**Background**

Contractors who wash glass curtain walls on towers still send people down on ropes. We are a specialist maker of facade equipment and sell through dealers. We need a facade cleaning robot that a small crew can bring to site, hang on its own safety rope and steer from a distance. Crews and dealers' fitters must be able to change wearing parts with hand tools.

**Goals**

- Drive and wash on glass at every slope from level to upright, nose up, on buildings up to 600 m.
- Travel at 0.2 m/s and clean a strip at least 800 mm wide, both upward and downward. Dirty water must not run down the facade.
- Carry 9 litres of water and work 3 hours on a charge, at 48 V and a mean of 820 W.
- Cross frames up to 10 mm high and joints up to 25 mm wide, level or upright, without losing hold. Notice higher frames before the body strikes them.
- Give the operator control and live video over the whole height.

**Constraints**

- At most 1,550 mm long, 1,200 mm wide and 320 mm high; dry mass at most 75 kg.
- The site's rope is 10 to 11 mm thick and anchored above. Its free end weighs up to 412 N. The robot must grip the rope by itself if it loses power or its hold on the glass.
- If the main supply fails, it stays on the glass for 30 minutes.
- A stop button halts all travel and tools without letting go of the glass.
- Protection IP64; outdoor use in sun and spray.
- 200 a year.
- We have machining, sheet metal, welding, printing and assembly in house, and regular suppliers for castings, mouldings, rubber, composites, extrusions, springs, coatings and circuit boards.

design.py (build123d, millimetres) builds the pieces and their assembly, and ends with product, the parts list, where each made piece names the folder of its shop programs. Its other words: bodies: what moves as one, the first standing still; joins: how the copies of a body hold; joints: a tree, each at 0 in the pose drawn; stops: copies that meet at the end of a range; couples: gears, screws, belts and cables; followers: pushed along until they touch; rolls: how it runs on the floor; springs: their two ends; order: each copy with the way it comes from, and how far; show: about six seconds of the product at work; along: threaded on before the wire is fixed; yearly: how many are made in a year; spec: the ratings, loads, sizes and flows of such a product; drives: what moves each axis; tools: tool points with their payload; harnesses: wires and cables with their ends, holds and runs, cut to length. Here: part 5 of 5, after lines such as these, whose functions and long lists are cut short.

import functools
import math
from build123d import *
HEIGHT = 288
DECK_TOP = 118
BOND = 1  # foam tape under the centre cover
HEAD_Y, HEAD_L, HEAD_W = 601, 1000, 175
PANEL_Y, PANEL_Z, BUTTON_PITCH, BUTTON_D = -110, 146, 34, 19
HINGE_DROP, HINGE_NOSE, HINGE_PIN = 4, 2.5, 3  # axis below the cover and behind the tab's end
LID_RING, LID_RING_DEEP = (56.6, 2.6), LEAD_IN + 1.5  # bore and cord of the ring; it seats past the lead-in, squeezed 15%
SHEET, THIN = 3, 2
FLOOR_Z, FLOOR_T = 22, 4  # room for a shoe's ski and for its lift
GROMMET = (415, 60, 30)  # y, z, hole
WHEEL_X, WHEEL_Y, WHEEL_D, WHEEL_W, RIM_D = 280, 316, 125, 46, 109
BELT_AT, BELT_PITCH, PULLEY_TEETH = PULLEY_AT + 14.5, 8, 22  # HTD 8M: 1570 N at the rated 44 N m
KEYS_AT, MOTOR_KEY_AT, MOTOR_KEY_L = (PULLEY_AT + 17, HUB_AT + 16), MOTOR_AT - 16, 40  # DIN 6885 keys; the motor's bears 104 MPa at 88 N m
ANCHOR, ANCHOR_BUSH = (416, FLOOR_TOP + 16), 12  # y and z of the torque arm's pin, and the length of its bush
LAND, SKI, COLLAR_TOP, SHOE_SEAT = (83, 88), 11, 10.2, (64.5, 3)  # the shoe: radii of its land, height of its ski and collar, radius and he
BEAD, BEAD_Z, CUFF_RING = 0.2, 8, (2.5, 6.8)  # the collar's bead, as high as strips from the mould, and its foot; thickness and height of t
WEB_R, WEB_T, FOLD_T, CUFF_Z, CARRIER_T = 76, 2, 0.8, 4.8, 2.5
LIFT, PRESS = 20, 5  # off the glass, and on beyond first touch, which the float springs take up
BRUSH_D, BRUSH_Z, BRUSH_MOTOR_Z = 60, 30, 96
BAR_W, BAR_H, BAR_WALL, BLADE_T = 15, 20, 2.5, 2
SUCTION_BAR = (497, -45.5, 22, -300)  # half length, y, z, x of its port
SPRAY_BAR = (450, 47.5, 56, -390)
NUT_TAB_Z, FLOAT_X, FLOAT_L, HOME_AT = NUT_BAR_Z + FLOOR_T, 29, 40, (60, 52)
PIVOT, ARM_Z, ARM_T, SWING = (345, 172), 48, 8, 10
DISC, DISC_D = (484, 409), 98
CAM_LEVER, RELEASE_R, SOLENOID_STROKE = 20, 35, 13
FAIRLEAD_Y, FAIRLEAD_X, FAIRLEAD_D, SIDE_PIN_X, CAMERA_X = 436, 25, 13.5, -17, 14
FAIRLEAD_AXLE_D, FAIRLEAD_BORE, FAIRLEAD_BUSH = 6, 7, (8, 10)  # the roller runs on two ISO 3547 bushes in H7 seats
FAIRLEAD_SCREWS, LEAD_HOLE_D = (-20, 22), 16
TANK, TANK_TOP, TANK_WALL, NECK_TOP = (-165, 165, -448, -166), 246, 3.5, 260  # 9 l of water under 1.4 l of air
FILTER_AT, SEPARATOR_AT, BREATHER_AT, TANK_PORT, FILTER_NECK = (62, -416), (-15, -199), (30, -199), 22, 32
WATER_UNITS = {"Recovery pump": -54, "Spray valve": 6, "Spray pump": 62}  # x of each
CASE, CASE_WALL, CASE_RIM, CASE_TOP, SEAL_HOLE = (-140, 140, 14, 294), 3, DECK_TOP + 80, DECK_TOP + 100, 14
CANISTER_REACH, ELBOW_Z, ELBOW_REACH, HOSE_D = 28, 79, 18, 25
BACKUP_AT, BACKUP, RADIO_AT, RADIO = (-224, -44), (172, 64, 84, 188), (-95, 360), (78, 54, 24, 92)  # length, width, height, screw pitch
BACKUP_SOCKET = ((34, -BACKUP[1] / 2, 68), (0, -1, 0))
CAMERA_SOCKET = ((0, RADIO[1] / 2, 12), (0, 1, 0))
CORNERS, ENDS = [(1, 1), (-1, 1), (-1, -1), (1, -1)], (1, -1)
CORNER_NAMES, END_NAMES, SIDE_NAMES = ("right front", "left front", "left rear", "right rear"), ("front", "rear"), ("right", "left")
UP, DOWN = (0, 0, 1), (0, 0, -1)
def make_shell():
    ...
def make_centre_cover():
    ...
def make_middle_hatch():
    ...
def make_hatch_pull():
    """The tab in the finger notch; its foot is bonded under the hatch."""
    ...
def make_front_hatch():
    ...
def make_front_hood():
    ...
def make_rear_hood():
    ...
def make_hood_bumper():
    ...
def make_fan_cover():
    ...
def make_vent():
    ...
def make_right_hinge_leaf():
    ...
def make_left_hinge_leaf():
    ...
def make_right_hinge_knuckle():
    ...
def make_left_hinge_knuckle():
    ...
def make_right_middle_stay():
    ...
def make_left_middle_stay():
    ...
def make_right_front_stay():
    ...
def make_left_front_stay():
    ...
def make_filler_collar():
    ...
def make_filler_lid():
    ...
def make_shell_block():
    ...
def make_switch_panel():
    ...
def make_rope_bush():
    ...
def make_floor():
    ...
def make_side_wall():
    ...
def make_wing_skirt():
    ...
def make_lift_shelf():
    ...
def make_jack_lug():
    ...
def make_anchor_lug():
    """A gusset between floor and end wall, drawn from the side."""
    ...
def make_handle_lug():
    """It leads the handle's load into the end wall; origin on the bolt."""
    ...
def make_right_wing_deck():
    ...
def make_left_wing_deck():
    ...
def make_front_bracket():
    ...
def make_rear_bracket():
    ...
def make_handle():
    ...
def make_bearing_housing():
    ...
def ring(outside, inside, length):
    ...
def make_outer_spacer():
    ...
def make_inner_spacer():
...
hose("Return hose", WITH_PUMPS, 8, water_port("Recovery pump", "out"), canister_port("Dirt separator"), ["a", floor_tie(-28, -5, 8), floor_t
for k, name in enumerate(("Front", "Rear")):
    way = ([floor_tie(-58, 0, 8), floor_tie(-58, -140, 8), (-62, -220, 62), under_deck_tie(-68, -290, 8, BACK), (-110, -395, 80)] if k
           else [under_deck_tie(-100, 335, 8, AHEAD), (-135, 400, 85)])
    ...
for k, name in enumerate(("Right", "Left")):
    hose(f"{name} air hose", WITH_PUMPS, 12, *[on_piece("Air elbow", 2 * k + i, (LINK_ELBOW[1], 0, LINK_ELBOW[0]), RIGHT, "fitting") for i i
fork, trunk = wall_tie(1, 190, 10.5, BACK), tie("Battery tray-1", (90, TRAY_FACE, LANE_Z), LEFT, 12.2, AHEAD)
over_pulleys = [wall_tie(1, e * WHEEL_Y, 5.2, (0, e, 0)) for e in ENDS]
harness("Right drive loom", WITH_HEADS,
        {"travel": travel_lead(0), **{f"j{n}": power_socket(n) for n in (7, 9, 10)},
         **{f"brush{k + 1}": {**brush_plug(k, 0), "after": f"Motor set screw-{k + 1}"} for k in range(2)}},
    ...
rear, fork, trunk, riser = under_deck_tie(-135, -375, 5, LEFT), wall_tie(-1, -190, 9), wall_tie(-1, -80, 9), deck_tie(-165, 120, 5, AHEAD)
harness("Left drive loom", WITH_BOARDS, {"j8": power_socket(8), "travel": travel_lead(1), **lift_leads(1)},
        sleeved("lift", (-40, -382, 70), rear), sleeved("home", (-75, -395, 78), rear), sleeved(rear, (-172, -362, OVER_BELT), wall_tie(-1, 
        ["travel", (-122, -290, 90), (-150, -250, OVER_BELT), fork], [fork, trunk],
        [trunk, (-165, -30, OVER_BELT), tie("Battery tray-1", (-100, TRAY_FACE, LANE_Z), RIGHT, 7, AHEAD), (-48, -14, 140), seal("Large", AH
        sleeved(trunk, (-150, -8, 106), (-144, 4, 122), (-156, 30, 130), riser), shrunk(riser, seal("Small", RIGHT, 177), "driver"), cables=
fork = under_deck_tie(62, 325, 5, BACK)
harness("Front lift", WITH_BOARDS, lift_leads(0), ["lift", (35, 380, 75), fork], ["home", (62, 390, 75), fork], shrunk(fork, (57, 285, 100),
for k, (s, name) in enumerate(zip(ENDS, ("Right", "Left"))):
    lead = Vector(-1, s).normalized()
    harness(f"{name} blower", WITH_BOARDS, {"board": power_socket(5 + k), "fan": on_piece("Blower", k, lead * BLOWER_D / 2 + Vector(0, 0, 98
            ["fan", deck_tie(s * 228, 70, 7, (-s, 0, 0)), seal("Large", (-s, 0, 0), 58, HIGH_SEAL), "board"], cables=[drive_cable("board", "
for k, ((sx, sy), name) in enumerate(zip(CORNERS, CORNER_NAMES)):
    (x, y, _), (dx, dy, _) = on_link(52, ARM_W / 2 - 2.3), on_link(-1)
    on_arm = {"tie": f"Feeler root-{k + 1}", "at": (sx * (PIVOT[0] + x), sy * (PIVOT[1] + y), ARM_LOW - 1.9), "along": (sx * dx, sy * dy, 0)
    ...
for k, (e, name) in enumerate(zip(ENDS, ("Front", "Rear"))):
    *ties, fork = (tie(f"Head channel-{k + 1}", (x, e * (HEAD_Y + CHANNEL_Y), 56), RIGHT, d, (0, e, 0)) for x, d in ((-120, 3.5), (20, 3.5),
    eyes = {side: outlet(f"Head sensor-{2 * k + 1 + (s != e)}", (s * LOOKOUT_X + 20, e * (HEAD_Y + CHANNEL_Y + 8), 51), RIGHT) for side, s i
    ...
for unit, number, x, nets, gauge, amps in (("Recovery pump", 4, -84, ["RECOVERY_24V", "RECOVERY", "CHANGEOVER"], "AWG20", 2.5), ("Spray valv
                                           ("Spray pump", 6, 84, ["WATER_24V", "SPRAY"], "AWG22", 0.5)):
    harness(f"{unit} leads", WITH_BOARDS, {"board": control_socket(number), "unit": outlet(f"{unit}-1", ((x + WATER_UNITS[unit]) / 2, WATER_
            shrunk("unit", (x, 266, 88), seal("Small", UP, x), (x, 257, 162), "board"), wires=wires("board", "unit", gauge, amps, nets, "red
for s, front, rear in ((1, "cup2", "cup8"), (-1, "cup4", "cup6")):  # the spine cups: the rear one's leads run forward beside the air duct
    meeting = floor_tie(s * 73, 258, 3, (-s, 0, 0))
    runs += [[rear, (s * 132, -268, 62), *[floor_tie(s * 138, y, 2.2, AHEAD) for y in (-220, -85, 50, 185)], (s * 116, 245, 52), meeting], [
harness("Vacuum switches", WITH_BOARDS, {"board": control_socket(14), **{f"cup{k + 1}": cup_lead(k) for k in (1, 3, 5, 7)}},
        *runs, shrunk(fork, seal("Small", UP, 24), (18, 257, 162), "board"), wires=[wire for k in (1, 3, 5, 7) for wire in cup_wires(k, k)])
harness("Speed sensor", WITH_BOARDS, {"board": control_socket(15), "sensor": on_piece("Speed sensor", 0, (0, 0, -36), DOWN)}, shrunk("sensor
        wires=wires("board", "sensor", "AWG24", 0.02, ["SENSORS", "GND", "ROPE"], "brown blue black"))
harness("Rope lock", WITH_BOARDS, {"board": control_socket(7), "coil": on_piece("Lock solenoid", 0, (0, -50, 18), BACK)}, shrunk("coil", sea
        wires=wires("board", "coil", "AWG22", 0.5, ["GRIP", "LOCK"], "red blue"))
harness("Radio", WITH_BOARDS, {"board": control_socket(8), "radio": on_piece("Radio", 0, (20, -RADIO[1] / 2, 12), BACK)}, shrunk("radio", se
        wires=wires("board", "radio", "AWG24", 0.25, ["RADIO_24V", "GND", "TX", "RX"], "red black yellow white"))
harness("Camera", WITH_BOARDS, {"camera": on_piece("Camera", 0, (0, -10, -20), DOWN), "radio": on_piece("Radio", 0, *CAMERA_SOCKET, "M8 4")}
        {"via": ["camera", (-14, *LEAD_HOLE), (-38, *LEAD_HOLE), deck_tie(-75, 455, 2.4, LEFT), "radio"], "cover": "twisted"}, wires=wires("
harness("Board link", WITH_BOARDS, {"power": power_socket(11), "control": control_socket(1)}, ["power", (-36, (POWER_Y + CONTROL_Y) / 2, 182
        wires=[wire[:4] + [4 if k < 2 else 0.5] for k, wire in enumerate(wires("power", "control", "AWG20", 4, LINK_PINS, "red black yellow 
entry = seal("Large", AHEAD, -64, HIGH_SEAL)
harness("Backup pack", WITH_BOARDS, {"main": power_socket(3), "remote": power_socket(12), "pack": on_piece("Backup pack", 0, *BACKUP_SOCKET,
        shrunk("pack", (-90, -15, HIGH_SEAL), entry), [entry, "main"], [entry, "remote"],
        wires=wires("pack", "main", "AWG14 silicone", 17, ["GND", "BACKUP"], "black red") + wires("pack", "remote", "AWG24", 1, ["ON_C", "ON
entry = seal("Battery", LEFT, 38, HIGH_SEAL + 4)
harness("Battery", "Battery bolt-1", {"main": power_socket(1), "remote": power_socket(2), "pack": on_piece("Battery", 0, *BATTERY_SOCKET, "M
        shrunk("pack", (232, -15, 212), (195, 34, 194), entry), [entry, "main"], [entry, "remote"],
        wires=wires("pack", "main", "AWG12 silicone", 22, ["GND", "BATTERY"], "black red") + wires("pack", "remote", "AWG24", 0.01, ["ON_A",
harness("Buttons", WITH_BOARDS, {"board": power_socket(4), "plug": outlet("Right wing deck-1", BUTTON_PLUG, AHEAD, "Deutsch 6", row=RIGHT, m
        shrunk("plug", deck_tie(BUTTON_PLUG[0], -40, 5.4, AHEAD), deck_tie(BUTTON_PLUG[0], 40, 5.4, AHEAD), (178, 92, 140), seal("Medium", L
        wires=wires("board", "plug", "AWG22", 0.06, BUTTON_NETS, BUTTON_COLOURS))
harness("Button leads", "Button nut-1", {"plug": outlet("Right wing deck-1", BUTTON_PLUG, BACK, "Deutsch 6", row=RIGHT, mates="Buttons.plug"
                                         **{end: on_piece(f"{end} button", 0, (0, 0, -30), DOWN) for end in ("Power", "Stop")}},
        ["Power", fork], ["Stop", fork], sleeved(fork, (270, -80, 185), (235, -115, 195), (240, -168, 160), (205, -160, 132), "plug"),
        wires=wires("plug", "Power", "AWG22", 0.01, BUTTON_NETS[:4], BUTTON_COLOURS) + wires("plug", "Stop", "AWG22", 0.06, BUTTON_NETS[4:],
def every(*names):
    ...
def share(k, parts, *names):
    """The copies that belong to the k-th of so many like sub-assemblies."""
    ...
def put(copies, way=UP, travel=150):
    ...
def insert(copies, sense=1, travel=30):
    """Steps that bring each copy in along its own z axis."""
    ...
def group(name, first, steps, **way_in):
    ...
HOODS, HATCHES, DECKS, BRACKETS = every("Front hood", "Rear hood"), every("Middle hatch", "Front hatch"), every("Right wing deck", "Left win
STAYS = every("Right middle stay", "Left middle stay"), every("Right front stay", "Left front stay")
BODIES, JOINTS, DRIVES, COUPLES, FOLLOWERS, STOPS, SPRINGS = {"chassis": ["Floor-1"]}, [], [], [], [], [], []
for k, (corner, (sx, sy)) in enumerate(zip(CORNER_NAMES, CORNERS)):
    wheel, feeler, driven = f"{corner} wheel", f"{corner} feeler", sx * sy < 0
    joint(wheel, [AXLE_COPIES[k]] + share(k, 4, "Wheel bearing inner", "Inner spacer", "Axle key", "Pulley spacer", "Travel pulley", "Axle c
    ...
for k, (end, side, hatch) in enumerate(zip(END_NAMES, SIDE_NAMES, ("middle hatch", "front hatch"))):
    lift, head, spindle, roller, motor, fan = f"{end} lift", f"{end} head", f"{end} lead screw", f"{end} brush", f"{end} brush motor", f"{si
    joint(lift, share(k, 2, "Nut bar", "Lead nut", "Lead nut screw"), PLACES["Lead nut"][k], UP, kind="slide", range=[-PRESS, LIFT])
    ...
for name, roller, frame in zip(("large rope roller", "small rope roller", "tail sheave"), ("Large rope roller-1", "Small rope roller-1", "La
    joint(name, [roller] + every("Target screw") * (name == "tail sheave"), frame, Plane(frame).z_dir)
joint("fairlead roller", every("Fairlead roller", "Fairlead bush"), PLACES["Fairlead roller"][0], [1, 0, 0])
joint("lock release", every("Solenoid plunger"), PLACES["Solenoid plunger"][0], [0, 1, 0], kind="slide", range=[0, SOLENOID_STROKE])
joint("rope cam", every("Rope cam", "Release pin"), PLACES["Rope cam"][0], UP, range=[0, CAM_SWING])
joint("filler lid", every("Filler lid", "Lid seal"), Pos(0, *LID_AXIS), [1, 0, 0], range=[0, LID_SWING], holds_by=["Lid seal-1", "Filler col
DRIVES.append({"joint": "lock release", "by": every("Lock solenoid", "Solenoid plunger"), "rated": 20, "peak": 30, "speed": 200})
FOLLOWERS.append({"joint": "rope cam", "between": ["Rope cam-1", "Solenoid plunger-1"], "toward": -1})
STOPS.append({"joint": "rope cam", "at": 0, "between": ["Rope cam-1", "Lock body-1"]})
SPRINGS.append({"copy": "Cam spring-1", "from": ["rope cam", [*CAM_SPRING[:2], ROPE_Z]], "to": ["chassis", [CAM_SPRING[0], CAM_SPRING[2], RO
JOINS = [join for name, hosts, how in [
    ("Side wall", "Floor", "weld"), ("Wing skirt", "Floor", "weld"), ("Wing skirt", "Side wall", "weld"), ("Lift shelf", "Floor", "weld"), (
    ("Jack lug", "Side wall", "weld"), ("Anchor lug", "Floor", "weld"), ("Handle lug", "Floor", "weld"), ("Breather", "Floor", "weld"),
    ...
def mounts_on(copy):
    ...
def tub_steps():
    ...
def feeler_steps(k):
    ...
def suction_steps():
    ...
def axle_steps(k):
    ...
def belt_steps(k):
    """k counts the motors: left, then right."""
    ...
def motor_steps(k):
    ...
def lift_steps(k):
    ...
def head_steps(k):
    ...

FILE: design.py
def deck_steps():
    steps = (put(every("Water filter", "Dirt separator")) + insert(every("Bulkhead nut")) + insert(every("Service cap")) + put(every(*WATER_UNITS)) + insert(every("Pump screw"))
             + group("tray", every("Battery tray"), mounts_on("Battery tray-1")) + insert(every("Tray screw")))
    guide = put(every("Guide bracket"), (0, 1, 0), 40) + put(every("Guide cheek"), DOWN, 30) + insert(every("Guide screw")) + insert(every("Guide nut"))
    for k, name in enumerate(("large rope roller", "small rope roller")):
        guide += group(name, [f"Roller pin-{k + 1}"], insert(BODIES[name], 1, 50), way=(0, 1, 0), travel=70)
    guide += insert(every("Roller screw")[:4])
    extras = (insert(every("Lock nut", "Radio nut", "Case nut", "Cheek nut")) + guide,
              insert(every("Tank stop nut")) + put(every("Tank stop")) + insert(every("Tank stop screw")))
    for k in range(2):
        steps += group(f"{SIDE_NAMES[k]} deck", [DECKS[k]], insert(share(k, 2, "Battery nut") + every("Backup nut") * k) + mounts_on(DECKS[k]))
        steps += group(f"{END_NAMES[k]} bracket", [BRACKETS[k]], insert(share(k, 2, "Deck gland")) + insert(share(k, 2, "Deck gland nut"), -1) + mounts_on(BRACKETS[k]) + extras[k])
    return steps + insert(every("Deck screw")) + put(every("Exhaust duct", "Handle")) + insert(every("Handle screw"))


def lock_steps():
    fairlead = (insert(every("Lead grommet"), -1) + put(every("Fairlead pin", "Camera"), (0, -1, 0), 70) + insert(every("Camera screw"))
                + group("fairlead roller", every("Fairlead roller"), insert(every("Fairlead bush")) + insert(every("Fairlead axle"), 1, 55)) + insert(every("Fairlead axle screw")))
    lock = (put(every("Rope cam")) + put(every("Cam spring")) + put(every("Lock solenoid", "Solenoid plunger")) + insert(every("Solenoid screw"))
            + put(every("Lock cover")) + insert(every("Cam pivot", "Lock cover screw", "Release pin"), 1, 40)
            + group("fairlead", every("Fairlead bracket"), fairlead) + insert(every("Fairlead screw")))
    sheave = (put(every("Sheave cheek")) + insert(every("Cheek screw")) + group("tail sheave", ["Roller pin-3"], insert(BODIES["tail sheave"], 1, 50), travel=70)
              + insert(every("Roller screw")[4:]) + insert(every("Speed sensor"), -1) + insert(every("Speed sensor nut")))
    return group("rope lock", every("Lock body"), lock) + insert(every("Lock screw")) + sheave


def shell_steps():
    cover = insert(every("Vent", "Right hinge knuckle", "Left hinge knuckle"), -1) + insert(every("Vent membrane"), -1)
    for k, hatch in enumerate(HATCHES):
        cover += group(f"hatch {k + 1}", [hatch], insert(share(k, 2, "Right hinge leaf", "Left hinge leaf", "Hatch keeper") + every("Hatch pull") * (k == 0), -1))
    cover += [step for k, pin in enumerate(every("Hinge pin")) for step in insert([pin], -ENDS[k % 2], 55)]
    steps = (put(every("Shell block"), DOWN, 40) + insert(every("Hatch magnet"), -1) + put(every("Fan cover", "Filler collar")) + group("rope bush", every("Rope bush"), insert(every("Bush screw", "Bush nut")), way=AHEAD, travel=30)
             + insert(every("Switch panel")) + insert(every("Power button", "Stop button"), 1, 40) + insert(every("Button nut"), -1)
             + put(every("Cover tape")) + group("cover", every("Centre cover"), cover) + put(STAYS[0] + STAYS[1], DOWN)
             + group("lid", every("Filler lid"), put(every("Lid seal"), DOWN, 20)) + insert(every("Lid pin"), 1, 60))
    return group("shell", every("Shell"), steps, travel=200) + insert(every("Shell screw"))


ORDER = (tub_steps() + put(every("Feeler post", "Right feeler block", "Left feeler block")) + insert(every("Post screw", "Block screw"))
         + [step for k in range(4) for step in axle_steps(k) + feeler_steps(k)] + suction_steps() + [step for copy in every("Floor", "Side wall") for step in mounts_on(copy)]
         + belt_steps(0) + belt_steps(1) + insert(every("Jack screw")) + motor_steps(0) + motor_steps(1) + lift_steps(0) + lift_steps(1) + deck_steps() + lock_steps()
         + group("tank", every("Tank"), insert(every("Tank grommet", "Breather grommet"), -1) + put(every("Tank plug")))
         + put(every("Tank band")) + insert(every("Band screw"))
         + group("board case", every("Board case"), insert(every(*SEALS), -1)) + insert(every("Standoff"))
         + put(every("Power board", "Control board", "Radio", "Backup pack")) + insert(every("Board screw", "Radio screw", "Backup screw"))
         + head_steps(0) + head_steps(1) + put(every("Battery"), UP, 250) + insert(every("Battery bolt"), 1, 150) + put(every("Case lid")) + insert(every("Case screw")) + shell_steps())


def copies(name, shape):
    return [place * shape for place in PLACES[name]]


def screws(name):
    return copies(name, screw(PIECES[name]["bought"]))


if __name__ == "__main__":
    assembly = Compound(children=[
        *copies("Shell", make_shell()),  # Shell
        *copies("Centre cover", make_centre_cover()),  # Centre cover
        *copies("Cover tape", slab(10, 50, BOND)),  # Cover tape
        *copies("Middle hatch", make_middle_hatch()),  # Middle hatch
        *copies("Hatch pull", make_hatch_pull()),  # Hatch pull
        *copies("Front hatch", make_front_hatch()),  # Front hatch
        *copies("Right hinge leaf", make_right_hinge_leaf()),  # Right hinge leaf
        *copies("Left hinge leaf", make_left_hinge_leaf()),  # Left hinge leaf
        *copies("Right hinge knuckle", make_right_hinge_knuckle()),  # Right hinge knuckle
        *copies("Left hinge knuckle", make_left_hinge_knuckle()),  # Left hinge knuckle
        *copies("Hinge pin", ring(HINGE_PIN, 1.9, 50)),  # Hinge pin
        *copies("Right middle stay", make_right_middle_stay()),  # Right middle stay
        *copies("Left middle stay", make_left_middle_stay()),  # Left middle stay
        *copies("Right front stay", make_right_front_stay()),  # Right front stay
        *copies("Left front stay", make_left_front_stay()),  # Left front stay
        *copies("Hatch magnet", slab(10, 20, 5)),  # Hatch magnet
        *copies("Hatch keeper", slab(10, 20, 0.8)),  # Hatch keeper
        *copies("Vent", make_vent()),  # Vent
        *copies("Vent membrane", slab(140, 30, 0.3)),  # Vent membrane
        *copies("Fan cover", make_fan_cover()),  # Fan cover
        *copies("Filler collar", make_filler_collar()),  # Filler collar
        *copies("Filler lid", make_filler_lid()),  # Filler lid
        *copies("Lid pin", ring(HINGE_PIN, 1.9, 55)),  # Lid pin
        *copies("Lid seal", o_ring(*LID_RING)),  # Lid seal
        *copies("Shell block", make_shell_block()),  # Shell block
        *screws("Shell screw"),  # Shell screw
        *copies("Switch panel", make_switch_panel()),  # Switch panel
        *copies("Power button", button()),  # Power button
        *copies("Stop button", button()),  # Stop button
        *copies("Button nut", nut(BUTTON_D, 22, 3)),  # Button nut
        *copies("Rope bush", make_rope_bush()),  # Rope bush
        *screws("Bush screw"),  # Bush screw
        *copies("Bush nut", nut(3, 5.5, 2.4)),  # Bush nut
        *copies("Floor", make_floor()),  # Floor
        *copies("Side wall", make_side_wall()),  # Side wall
        *copies("Wing skirt", make_wing_skirt()),  # Wing skirt
        *copies("Lift shelf", make_lift_shelf()),  # Lift shelf
        *copies("Jack lug", make_jack_lug()),  # Jack lug
        *copies("Anchor lug", make_anchor_lug()),  # Anchor lug
        *copies("Handle lug", make_handle_lug()),  # Handle lug
        *copies("Right wing deck", make_right_wing_deck()),  # Right wing deck
        *copies("Left wing deck", make_left_wing_deck()),  # Left wing deck
        *copies("Front bracket", make_front_bracket()),  # Front bracket
        *copies("Rear bracket", make_rear_bracket()),  # Rear bracket
        *copies("Wall nut", clinch_nut(5)),  # Wall nut
        *copies("Skirt nut", clinch_nut(5)),  # Skirt nut
        *screws("Deck screw"),  # Deck screw
        *copies("Grommet", grommet(GROMMET[2], 26, SHEET)),  # Grommet
        *copies("Handle", make_handle()),  # Handle
        *screws("Handle screw"),  # Handle screw
        *copies("Bearing housing", make_bearing_housing()),  # Bearing housing
        *screws("Housing screw"),  # Housing screw
        *copies("Wheel bearing outer", outer_ring(42, 27, 12)),  # Wheel bearing outer
        *copies("Wheel bearing inner", ring(27, 20, 12)),  # Wheel bearing inner
        *copies("Outer spacer", make_outer_spacer()),  # Outer spacer
        *copies("Inner spacer", make_inner_spacer()),  # Inner spacer
        *copies("Circlip", circlip()),  # Circlip
        *copies("Shaft seal", ring(35.25, 25, 7)),  # Shaft seal
        *copies("Belt axle", make_belt_axle()),  # Belt axle
        *copies("Drive axle", make_drive_axle()),  # Drive axle
        *copies("Axle key", key(6, 25)),  # Axle key
        *copies("Motor key", key(6, MOTOR_KEY_L)),  # Motor key
        *copies("Pulley spacer", make_pulley_spacer()),  # Pulley spacer
        *copies("Travel pulley", pulley(BELT_PITCH, PULLEY_TEETH, 27, 20, 34, 10, True)),  # Travel pulley
        *copies("Axle circlip", shaft_circlip()),  # Axle circlip
        *copies("Travel set screw", rod(5, 5, -5)),  # Travel set screw
        *copies("Travel belt", belt(BELT_PITCH, PULLEY_TEETH, 2 * WHEEL_Y, 25)),  # Travel belt
        *copies("Jack screw", rod(6, 20, -20)),  # Jack screw
        *copies("Travel motor", travel_motor()),  # Travel motor
        *copies("Travel motor output", travel_output()),  # Travel motor output
        *copies("Torque arm", make_torque_arm()),  # Torque arm
        *screws("Travel motor screw"),  # Travel motor screw
        *copies("Anchor bush", grommet(20, 10, FLOOR_T, thick=(ANCHOR_BUSH - FLOOR_T) / 2)),  # Anchor bush
        *copies("Anchor pin", shoulder_screw(10, ANCHOR_BUSH, 8, 13)),  # Anchor pin
        *copies("Wheel hub", make_wheel_hub()),  # Wheel hub
        *copies("Tyre", make_tyre()),  # Tyre
        *copies("Wheel washer", ring(30, 6.4, 3)),  # Wheel washer
        *screws("Wheel screw"),  # Wheel screw
        *copies("Hub cap", make_hub_cap()),  # Hub cap
        *copies("Suction diaphragm", make_suction_diaphragm()),  # Suction diaphragm
        *copies("Suction shoe", make_suction_shoe()),  # Suction shoe
        *copies("Suction carrier", make_suction_carrier()),  # Suction carrier
        *copies("Shoe spring", make_shoe_spring()),  # Shoe spring
        *copies("Cuff ring", o_ring(2 * (LAND[1] + FOLD_T) - 0.5, CUFF_RING[0])),  # Cuff ring
        *copies("Carrier nut", clinch_nut(4)),  # Carrier nut
        *screws("Carrier screw"),  # Carrier screw
        *copies("Duct gasket", make_duct_gasket()),  # Duct gasket
        *copies("Air duct", make_air_duct()),  # Air duct
        *screws("Duct screw"),  # Duct screw
        *copies("Air elbow", link_elbow()),  # Air elbow
        *copies("Vacuum switch", vacuum_switch()),  # Vacuum switch
        *copies("Manifold gasket", make_manifold_gasket()),  # Manifold gasket
        *copies("Blower gasket", make_blower_gasket()),  # Blower gasket
        *copies("Manifold", make_manifold()),  # Manifold
        *screws("Manifold screw"),  # Manifold screw
        *copies("Blower", blower()),  # Blower
        *copies("Blower impeller", impeller()),  # Blower impeller
        *screws("Blower screw"),  # Blower screw
        *copies("Exhaust duct", make_exhaust_duct()),  # Exhaust duct
        *copies("Outlet pipe", make_outlet_pipe()),  # Outlet pipe
        *copies("Lift rail", rail()),  # Lift rail
        *copies("Lift carriage", carriage()),  # Lift carriage
        *screws("Rail screw"),  # Rail screw
        *copies("Lift yoke", make_lift_yoke()),  # Lift yoke
        *screws("Yoke screw"),  # Yoke screw
        *copies("Lift motor", stepper()),  # Lift motor
        *copies("Lead screw", rod(8, 65.9, -19.9)),  # Lead screw
        *copies("Lead nut", lead_nut()),  # Lead nut
        *screws("Lift motor screw"),  # Lift motor screw
        *copies("Nut bar", make_nut_bar()),  # Nut bar
        *screws("Lead nut screw"),  # Lead nut screw
        *copies("Float screw", shoulder_screw(6, FLOAT_L, 5, 9.5)),  # Float screw
        *copies("Float spring", make_float_spring()),  # Float spring
        *copies("Home sensor", rod(8, 36, -36)),  # Home sensor
        *copies("Sensor nut", nut(8, 13, 4)),  # Sensor nut
        *copies("Front hood", make_front_hood()),  # Front hood
        *copies("Rear hood", make_rear_hood()),  # Rear hood
        *copies("Hood bumper", make_hood_bumper()),  # Hood bumper
        *screws("Hood screw"),  # Hood screw
        *copies("Head channel", make_head_channel()),  # Head channel
        *copies("Channel nut", clinch_nut(4)),  # Channel nut
        *copies("Hood nut", clinch_nut(3)),  # Hood nut
        *copies("End plate", make_end_plate()),  # End plate
        *screws("End plate screw"),  # End plate screw
        *copies("Brush bearing outer", outer_ring(28, 17.1, 8)),  # Brush bearing outer
        *copies("Brush bearing inner", ring(17.1, 12, 8)),  # Brush bearing inner
        *copies("Brush", brush()),  # Brush
        *copies("Brush stub", make_brush_stub()),  # Brush stub
        *screws("Brush screw"),  # Brush screw
        *copies("Brush motor", brush_motor()),  # Brush motor
        *copies("Brush motor shaft", brush_motor_shaft()),  # Brush motor shaft
        *screws("Brush motor screw"),  # Brush motor screw
        *copies("Motor plug", motor_plug()),  # Motor plug
        *copies("Brush pulley", pulley(3, 24, 7, 8, 17, 6, False)),  # Brush pulley
        *copies("Motor pulley", pulley(3, 24, 7, 8, 17, 6, False)),  # Motor pulley
        *copies("Brush set screw", rod(3, 5, -5)),  # Brush set screw
        *copies("Motor set screw", rod(3, 5, -5)),  # Motor set screw
        *copies("Brush belt", belt(3, 24, BRUSH_MOTOR_Z - BRUSH_Z, 6)),  # Brush belt
        *copies("Suction bar", make_suction_bar()),  # Suction bar
        *copies("Spray bar", make_spray_bar()),  # Spray bar
        *copies("Suction bar plug", bar_plug()),  # Suction bar plug
        *copies("Spray bar cap", make_spray_bar_cap()),  # Spray bar cap
        *copies("Nozzle", nozzle()),  # Nozzle
        *copies("Suction elbow", long_elbow(SUCTION_BAR[2], 8)),  # Suction elbow
        *copies("Spray elbow", long_elbow(SPRAY_BAR[2], 6)),  # Spray elbow
        *copies("Squeegee", make_squeegee()),  # Squeegee
        *copies("Notched squeegee", make_notched_squeegee()),  # Notched squeegee
        *copies("Squeegee end", make_squeegee_end()),  # Squeegee end
        *copies("Clamp strip", make_clamp_strip()),  # Clamp strip
        *screws("Squeegee screw"),  # Squeegee screw
        *copies("Head sensor", head_sensor()),  # Head sensor
        *copies("Head sensor nut", clinch_nut(3)),  # Head sensor nut
        *screws("Head sensor screw"),  # Head sensor screw
        *copies("Saddle", make_saddle()),  # Saddle
        *copies("Strap", make_strap()),  # Strap
        *copies("Strap cap", make_strap_cap()),  # Strap cap
        *screws("Strap screw"),  # Strap screw
        *copies("Strap foot", make_strap_foot()),  # Strap foot
        *screws("Strap root screw"),  # Strap root screw
        *screws("Strap foot screw"),  # Strap foot screw
        *copies("Head gland", hose_gland()),  # Head gland
        *copies("Head gland nut", nut(25, 32, 5)),  # Head gland nut
        *copies("Deck gland", hose_gland()),  # Deck gland
        *copies("Deck gland nut", nut(25, 32, 5)),  # Deck gland nut
        *copies("Feeler post", make_feeler_post()),  # Feeler post
        *screws("Post screw"),  # Post screw
        *copies("Pivot washer", ring(18, 5.5, 2)),  # Pivot washer
        *screws("Pivot screw"),  # Pivot screw
        *copies("Feeler bush", flanged_bush()),  # Feeler bush
        *copies("Feeler root", make_feeler_root()),  # Feeler root
        *copies("Feeler link", make_feeler_link()),  # Feeler link
        *copies("Feeler head", make_feeler_head()),  # Feeler head
        *screws("Link screw"),  # Link screw
        *copies("Edge sensor", edge_sensor()),  # Edge sensor
        *screws("Sensor screw"),  # Sensor screw
        *copies("Disc spindle", make_disc_spindle()),  # Disc spindle
        *copies("Feeler disc", make_feeler_disc()),  # Feeler disc
        *copies("Spindle washer", ring(12, 4.3, 1)),  # Spindle washer
        *screws("Spindle screw"),  # Spindle screw
        *copies("Wing screw", wing_screw(4, 50)),  # Wing screw
        *copies("Right feeler block", make_right_feeler_block()),  # Right feeler block
        *copies("Left feeler block", make_left_feeler_block()),  # Left feeler block
        *screws("Block screw"),  # Block screw
        *copies("Feeler spring", make_feeler_spring()),  # Feeler spring
        *copies("Feeler switch", microswitch()),  # Feeler switch
        *copies("Switch plunger", switch_plunger()),  # Switch plunger
        *screws("Switch screw"),  # Switch screw
        *copies("Guide bracket", make_guide_bracket()),  # Guide bracket
        *copies("Guide cheek", make_guide_cheek()),  # Guide cheek
        *screws("Guide screw"),  # Guide screw
        *copies("Guide nut", nut(5, 8, 6.2)),  # Guide nut
        *copies("Sheave cheek", make_sheave_cheek()),  # Sheave cheek
        *copies("Cheek nut", clinch_nut(5)),  # Cheek nut
        *screws("Cheek screw"),  # Cheek screw
        *copies("Large rope roller", make_large_rope_roller()),  # Large rope roller

        *copies("Small rope roller", make_small_rope_roller()),  # Small rope roller
        *copies("Roller pin", make_roller_pin()),  # Roller pin
        *screws("Roller screw"),  # Roller screw
        *screws("Target screw"),  # Target screw
        *copies("Speed sensor", rod(8, 36, -36)),  # Speed sensor
        *copies("Speed sensor nut", nut(8, 13, 4)),  # Speed sensor nut
        *copies("Lock body", make_lock_body()),  # Lock body
        *copies("Lock nut", clinch_nut(6)),  # Lock nut
        *screws("Lock screw"),  # Lock screw
        *copies("Rope cam", make_rope_cam()),  # Rope cam
        *copies("Release pin", shoulder_screw(6, 25, 5, 9.5)),  # Release pin
        *copies("Lock cover", make_lock_cover()),  # Lock cover
        *screws("Lock cover screw"),  # Lock cover screw
        *copies("Cam pivot", shoulder_screw(10, 16, 8, 13)),  # Cam pivot
        *copies("Cam spring", make_cam_spring()),  # Cam spring
        *copies("Lock solenoid", solenoid()),  # Lock solenoid
        *copies("Solenoid plunger", plunger()),  # Solenoid plunger
        *screws("Solenoid screw"),  # Solenoid screw
        *copies("Fairlead bracket", make_fairlead_bracket()),  # Fairlead bracket
        *copies("Lead grommet", grommet(LEAD_HOLE_D, 12, THIN, 1.2)),  # Lead grommet
        *screws("Fairlead screw"),  # Fairlead screw
        *copies("Fairlead roller", make_fairlead_roller()),  # Fairlead roller
        *copies("Fairlead bush", ring(FAIRLEAD_BUSH[0] + 0.04, FAIRLEAD_AXLE_D + 0.06, FAIRLEAD_BUSH[1])),  # Fairlead bush
        *copies("Fairlead axle", ring(FAIRLEAD_AXLE_D, 3, 2 * FAIRLEAD_X)),  # Fairlead axle
        *screws("Fairlead axle screw"),  # Fairlead axle screw
        *copies("Fairlead pin", make_fairlead_pin()),  # Fairlead pin
        *copies("Camera", camera()),  # Camera
        *screws("Camera screw"),  # Camera screw
        *copies("Battery tray", make_battery_tray()),  # Battery tray
        *screws("Tray screw"),  # Tray screw
        *copies("Battery", battery()),  # Battery
        *copies("Battery nut", clinch_nut(6)),  # Battery nut
        *copies("Battery bolt", wing_screw(6, 140)),  # Battery bolt
        *copies("Backup pack", eared_box(*BACKUP, "M23", BACKUP_SOCKET)),  # Backup pack
        *screws("Backup screw"),  # Backup screw
        *copies("Backup nut", clinch_nut(4)),  # Backup nut
        *copies("Radio", eared_box(*RADIO, "M8", CAMERA_SOCKET)),  # Radio
        *screws("Radio screw"),  # Radio screw
        *copies("Radio nut", clinch_nut(4)),  # Radio nut
        *copies("Tank", make_tank()),  # Tank
        *copies("Tank plug", tank_plug()),  # Tank plug
        *copies("Breather", make_breather()),  # Breather
        *copies("Breather grommet", grommet(TANK_PORT, 15, TANK_WALL, 1.2)),  # Breather grommet
        *copies("Tank grommet", grommet(TANK_PORT, 16, TANK_WALL, 1.2)),  # Tank grommet
        *copies("Tank stop", make_tank_stop()),  # Tank stop
        *copies("Tank stop nut", clinch_nut(5)),  # Tank stop nut
        *screws("Tank stop screw"),  # Tank stop screw
        *copies("Tank band", make_tank_band()),  # Tank band
        *screws("Band screw"),  # Band screw
        *copies("Water filter", canister("Water filter")),  # Water filter
        *copies("Dirt separator", canister("Dirt separator")),  # Dirt separator
        *copies("Bulkhead nut", nut(FILTER_NECK, 36, 3.5)),  # Bulkhead nut
        *copies("Service cap", canister_cap()),  # Service cap
        *copies("Recovery pump", water_unit("Recovery pump", 64, 62, 86)),  # Recovery pump
        *copies("Spray valve", water_unit("Spray valve", 40, 30)),  # Spray valve
        *copies("Spray pump", water_unit("Spray pump", 44, 36)),  # Spray pump
        *screws("Pump screw"),  # Pump screw
        *copies("Power board", make_power_board()),  # Power board
        *copies("Control board", make_control_board()),  # Control board
        *copies("Board case", board_case()),  # Board case
        *copies("Case lid", case_lid()),  # Case lid
        *screws("Case screw"),  # Case screw
        *copies("Battery cable seal", grommet(SEAL_HOLE, SEALS["Battery cable seal"], CASE_WALL, 1.2)),  # Battery cable seal
        *copies("Large cable seal", grommet(SEAL_HOLE, SEALS["Large cable seal"], CASE_WALL, 1.2)),  # Large cable seal
        *copies("Medium cable seal", grommet(SEAL_HOLE, SEALS["Medium cable seal"], CASE_WALL, 1.2)),  # Medium cable seal
        *copies("Small cable seal", grommet(SEAL_HOLE, SEALS["Small cable seal"], CASE_WALL, 1.2)),  # Small cable seal
        *copies("Case nut", clinch_nut(3)),  # Case nut
        *copies("Standoff", standoff()),  # Standoff
        *screws("Board screw"),  # Board screw
        *copies("Tie mount", tie_mount()),  # Tie mount
    ])

product = {
    "name": "Facade cleaning robot",
    "yearly": 200,
    "pieces": PIECES,
    "bodies": BODIES,
    "joins": JOINS,
    "joints": JOINTS,
    "stops": STOPS,
    "couples": COUPLES,
    "followers": FOLLOWERS,
    "springs": SPRINGS,
    "drives": DRIVES,
    "tools": [{"on": "Tank-1", "at": [0, (TANK[2] + TANK[3]) / 2, DECK_TOP], "payload_kg": 9}],
    "rolls": {"along": [0, 1, 0], "wheels": [[f"{corner} wheel", tyre] for corner, tyre in zip(CORNER_NAMES, every("Tyre"))]},
    "harnesses": HARNESSES,
    "order": ORDER,
    "show": [{"move": {"lock release": SOLENOID_STROKE, "rear lift": LIFT, "right fan": 720, "left fan": 720}, "seconds": 0.8},
             {"move": {"roll": 400, "front brush": 2160, "right fan": 2880, "left fan": 2880}, "seconds": 2, "steady": True},
             {"move": {"right front feeler": SWING, "right rear feeler": SWING, "right front disc": -90, "right rear disc": -90}, "seconds": 0.4},
             {"move": {"front lift": LIFT, "rear lift": 0, "right front feeler": 0, "right rear feeler": 0}, "seconds": 0.8},
             {"move": {"roll": 0, "rear brush": -2160, "right fan": 5040, "left fan": 5040}, "seconds": 2, "steady": True},
             {"move": {"front lift": 0, "lock release": 0}, "seconds": 0.8}],
    # The shell sheds spray; IP64 rests on the board case and on sealed motors, packs, sensors and plugs
    "spec": {"size": [2 * DISC[0] + DISC_D, 2 * HEAD_Y + HEAD_W, HEIGHT], "grams": 68000, "volts": 48, "watts": 820, "ip": 64, "run_hours": 3,
             "flows": [{"of": "water", "bar": 4, "in": (PLACES["Spray elbow"][0] * Pos(ELBOW_REACH - 1, 0, ELBOW_Z - SPRAY_BAR[2] - BAR_H / 2)).position, "out": (PLACES["Nozzle"][0] * Pos(Z=7)).position}]},
}
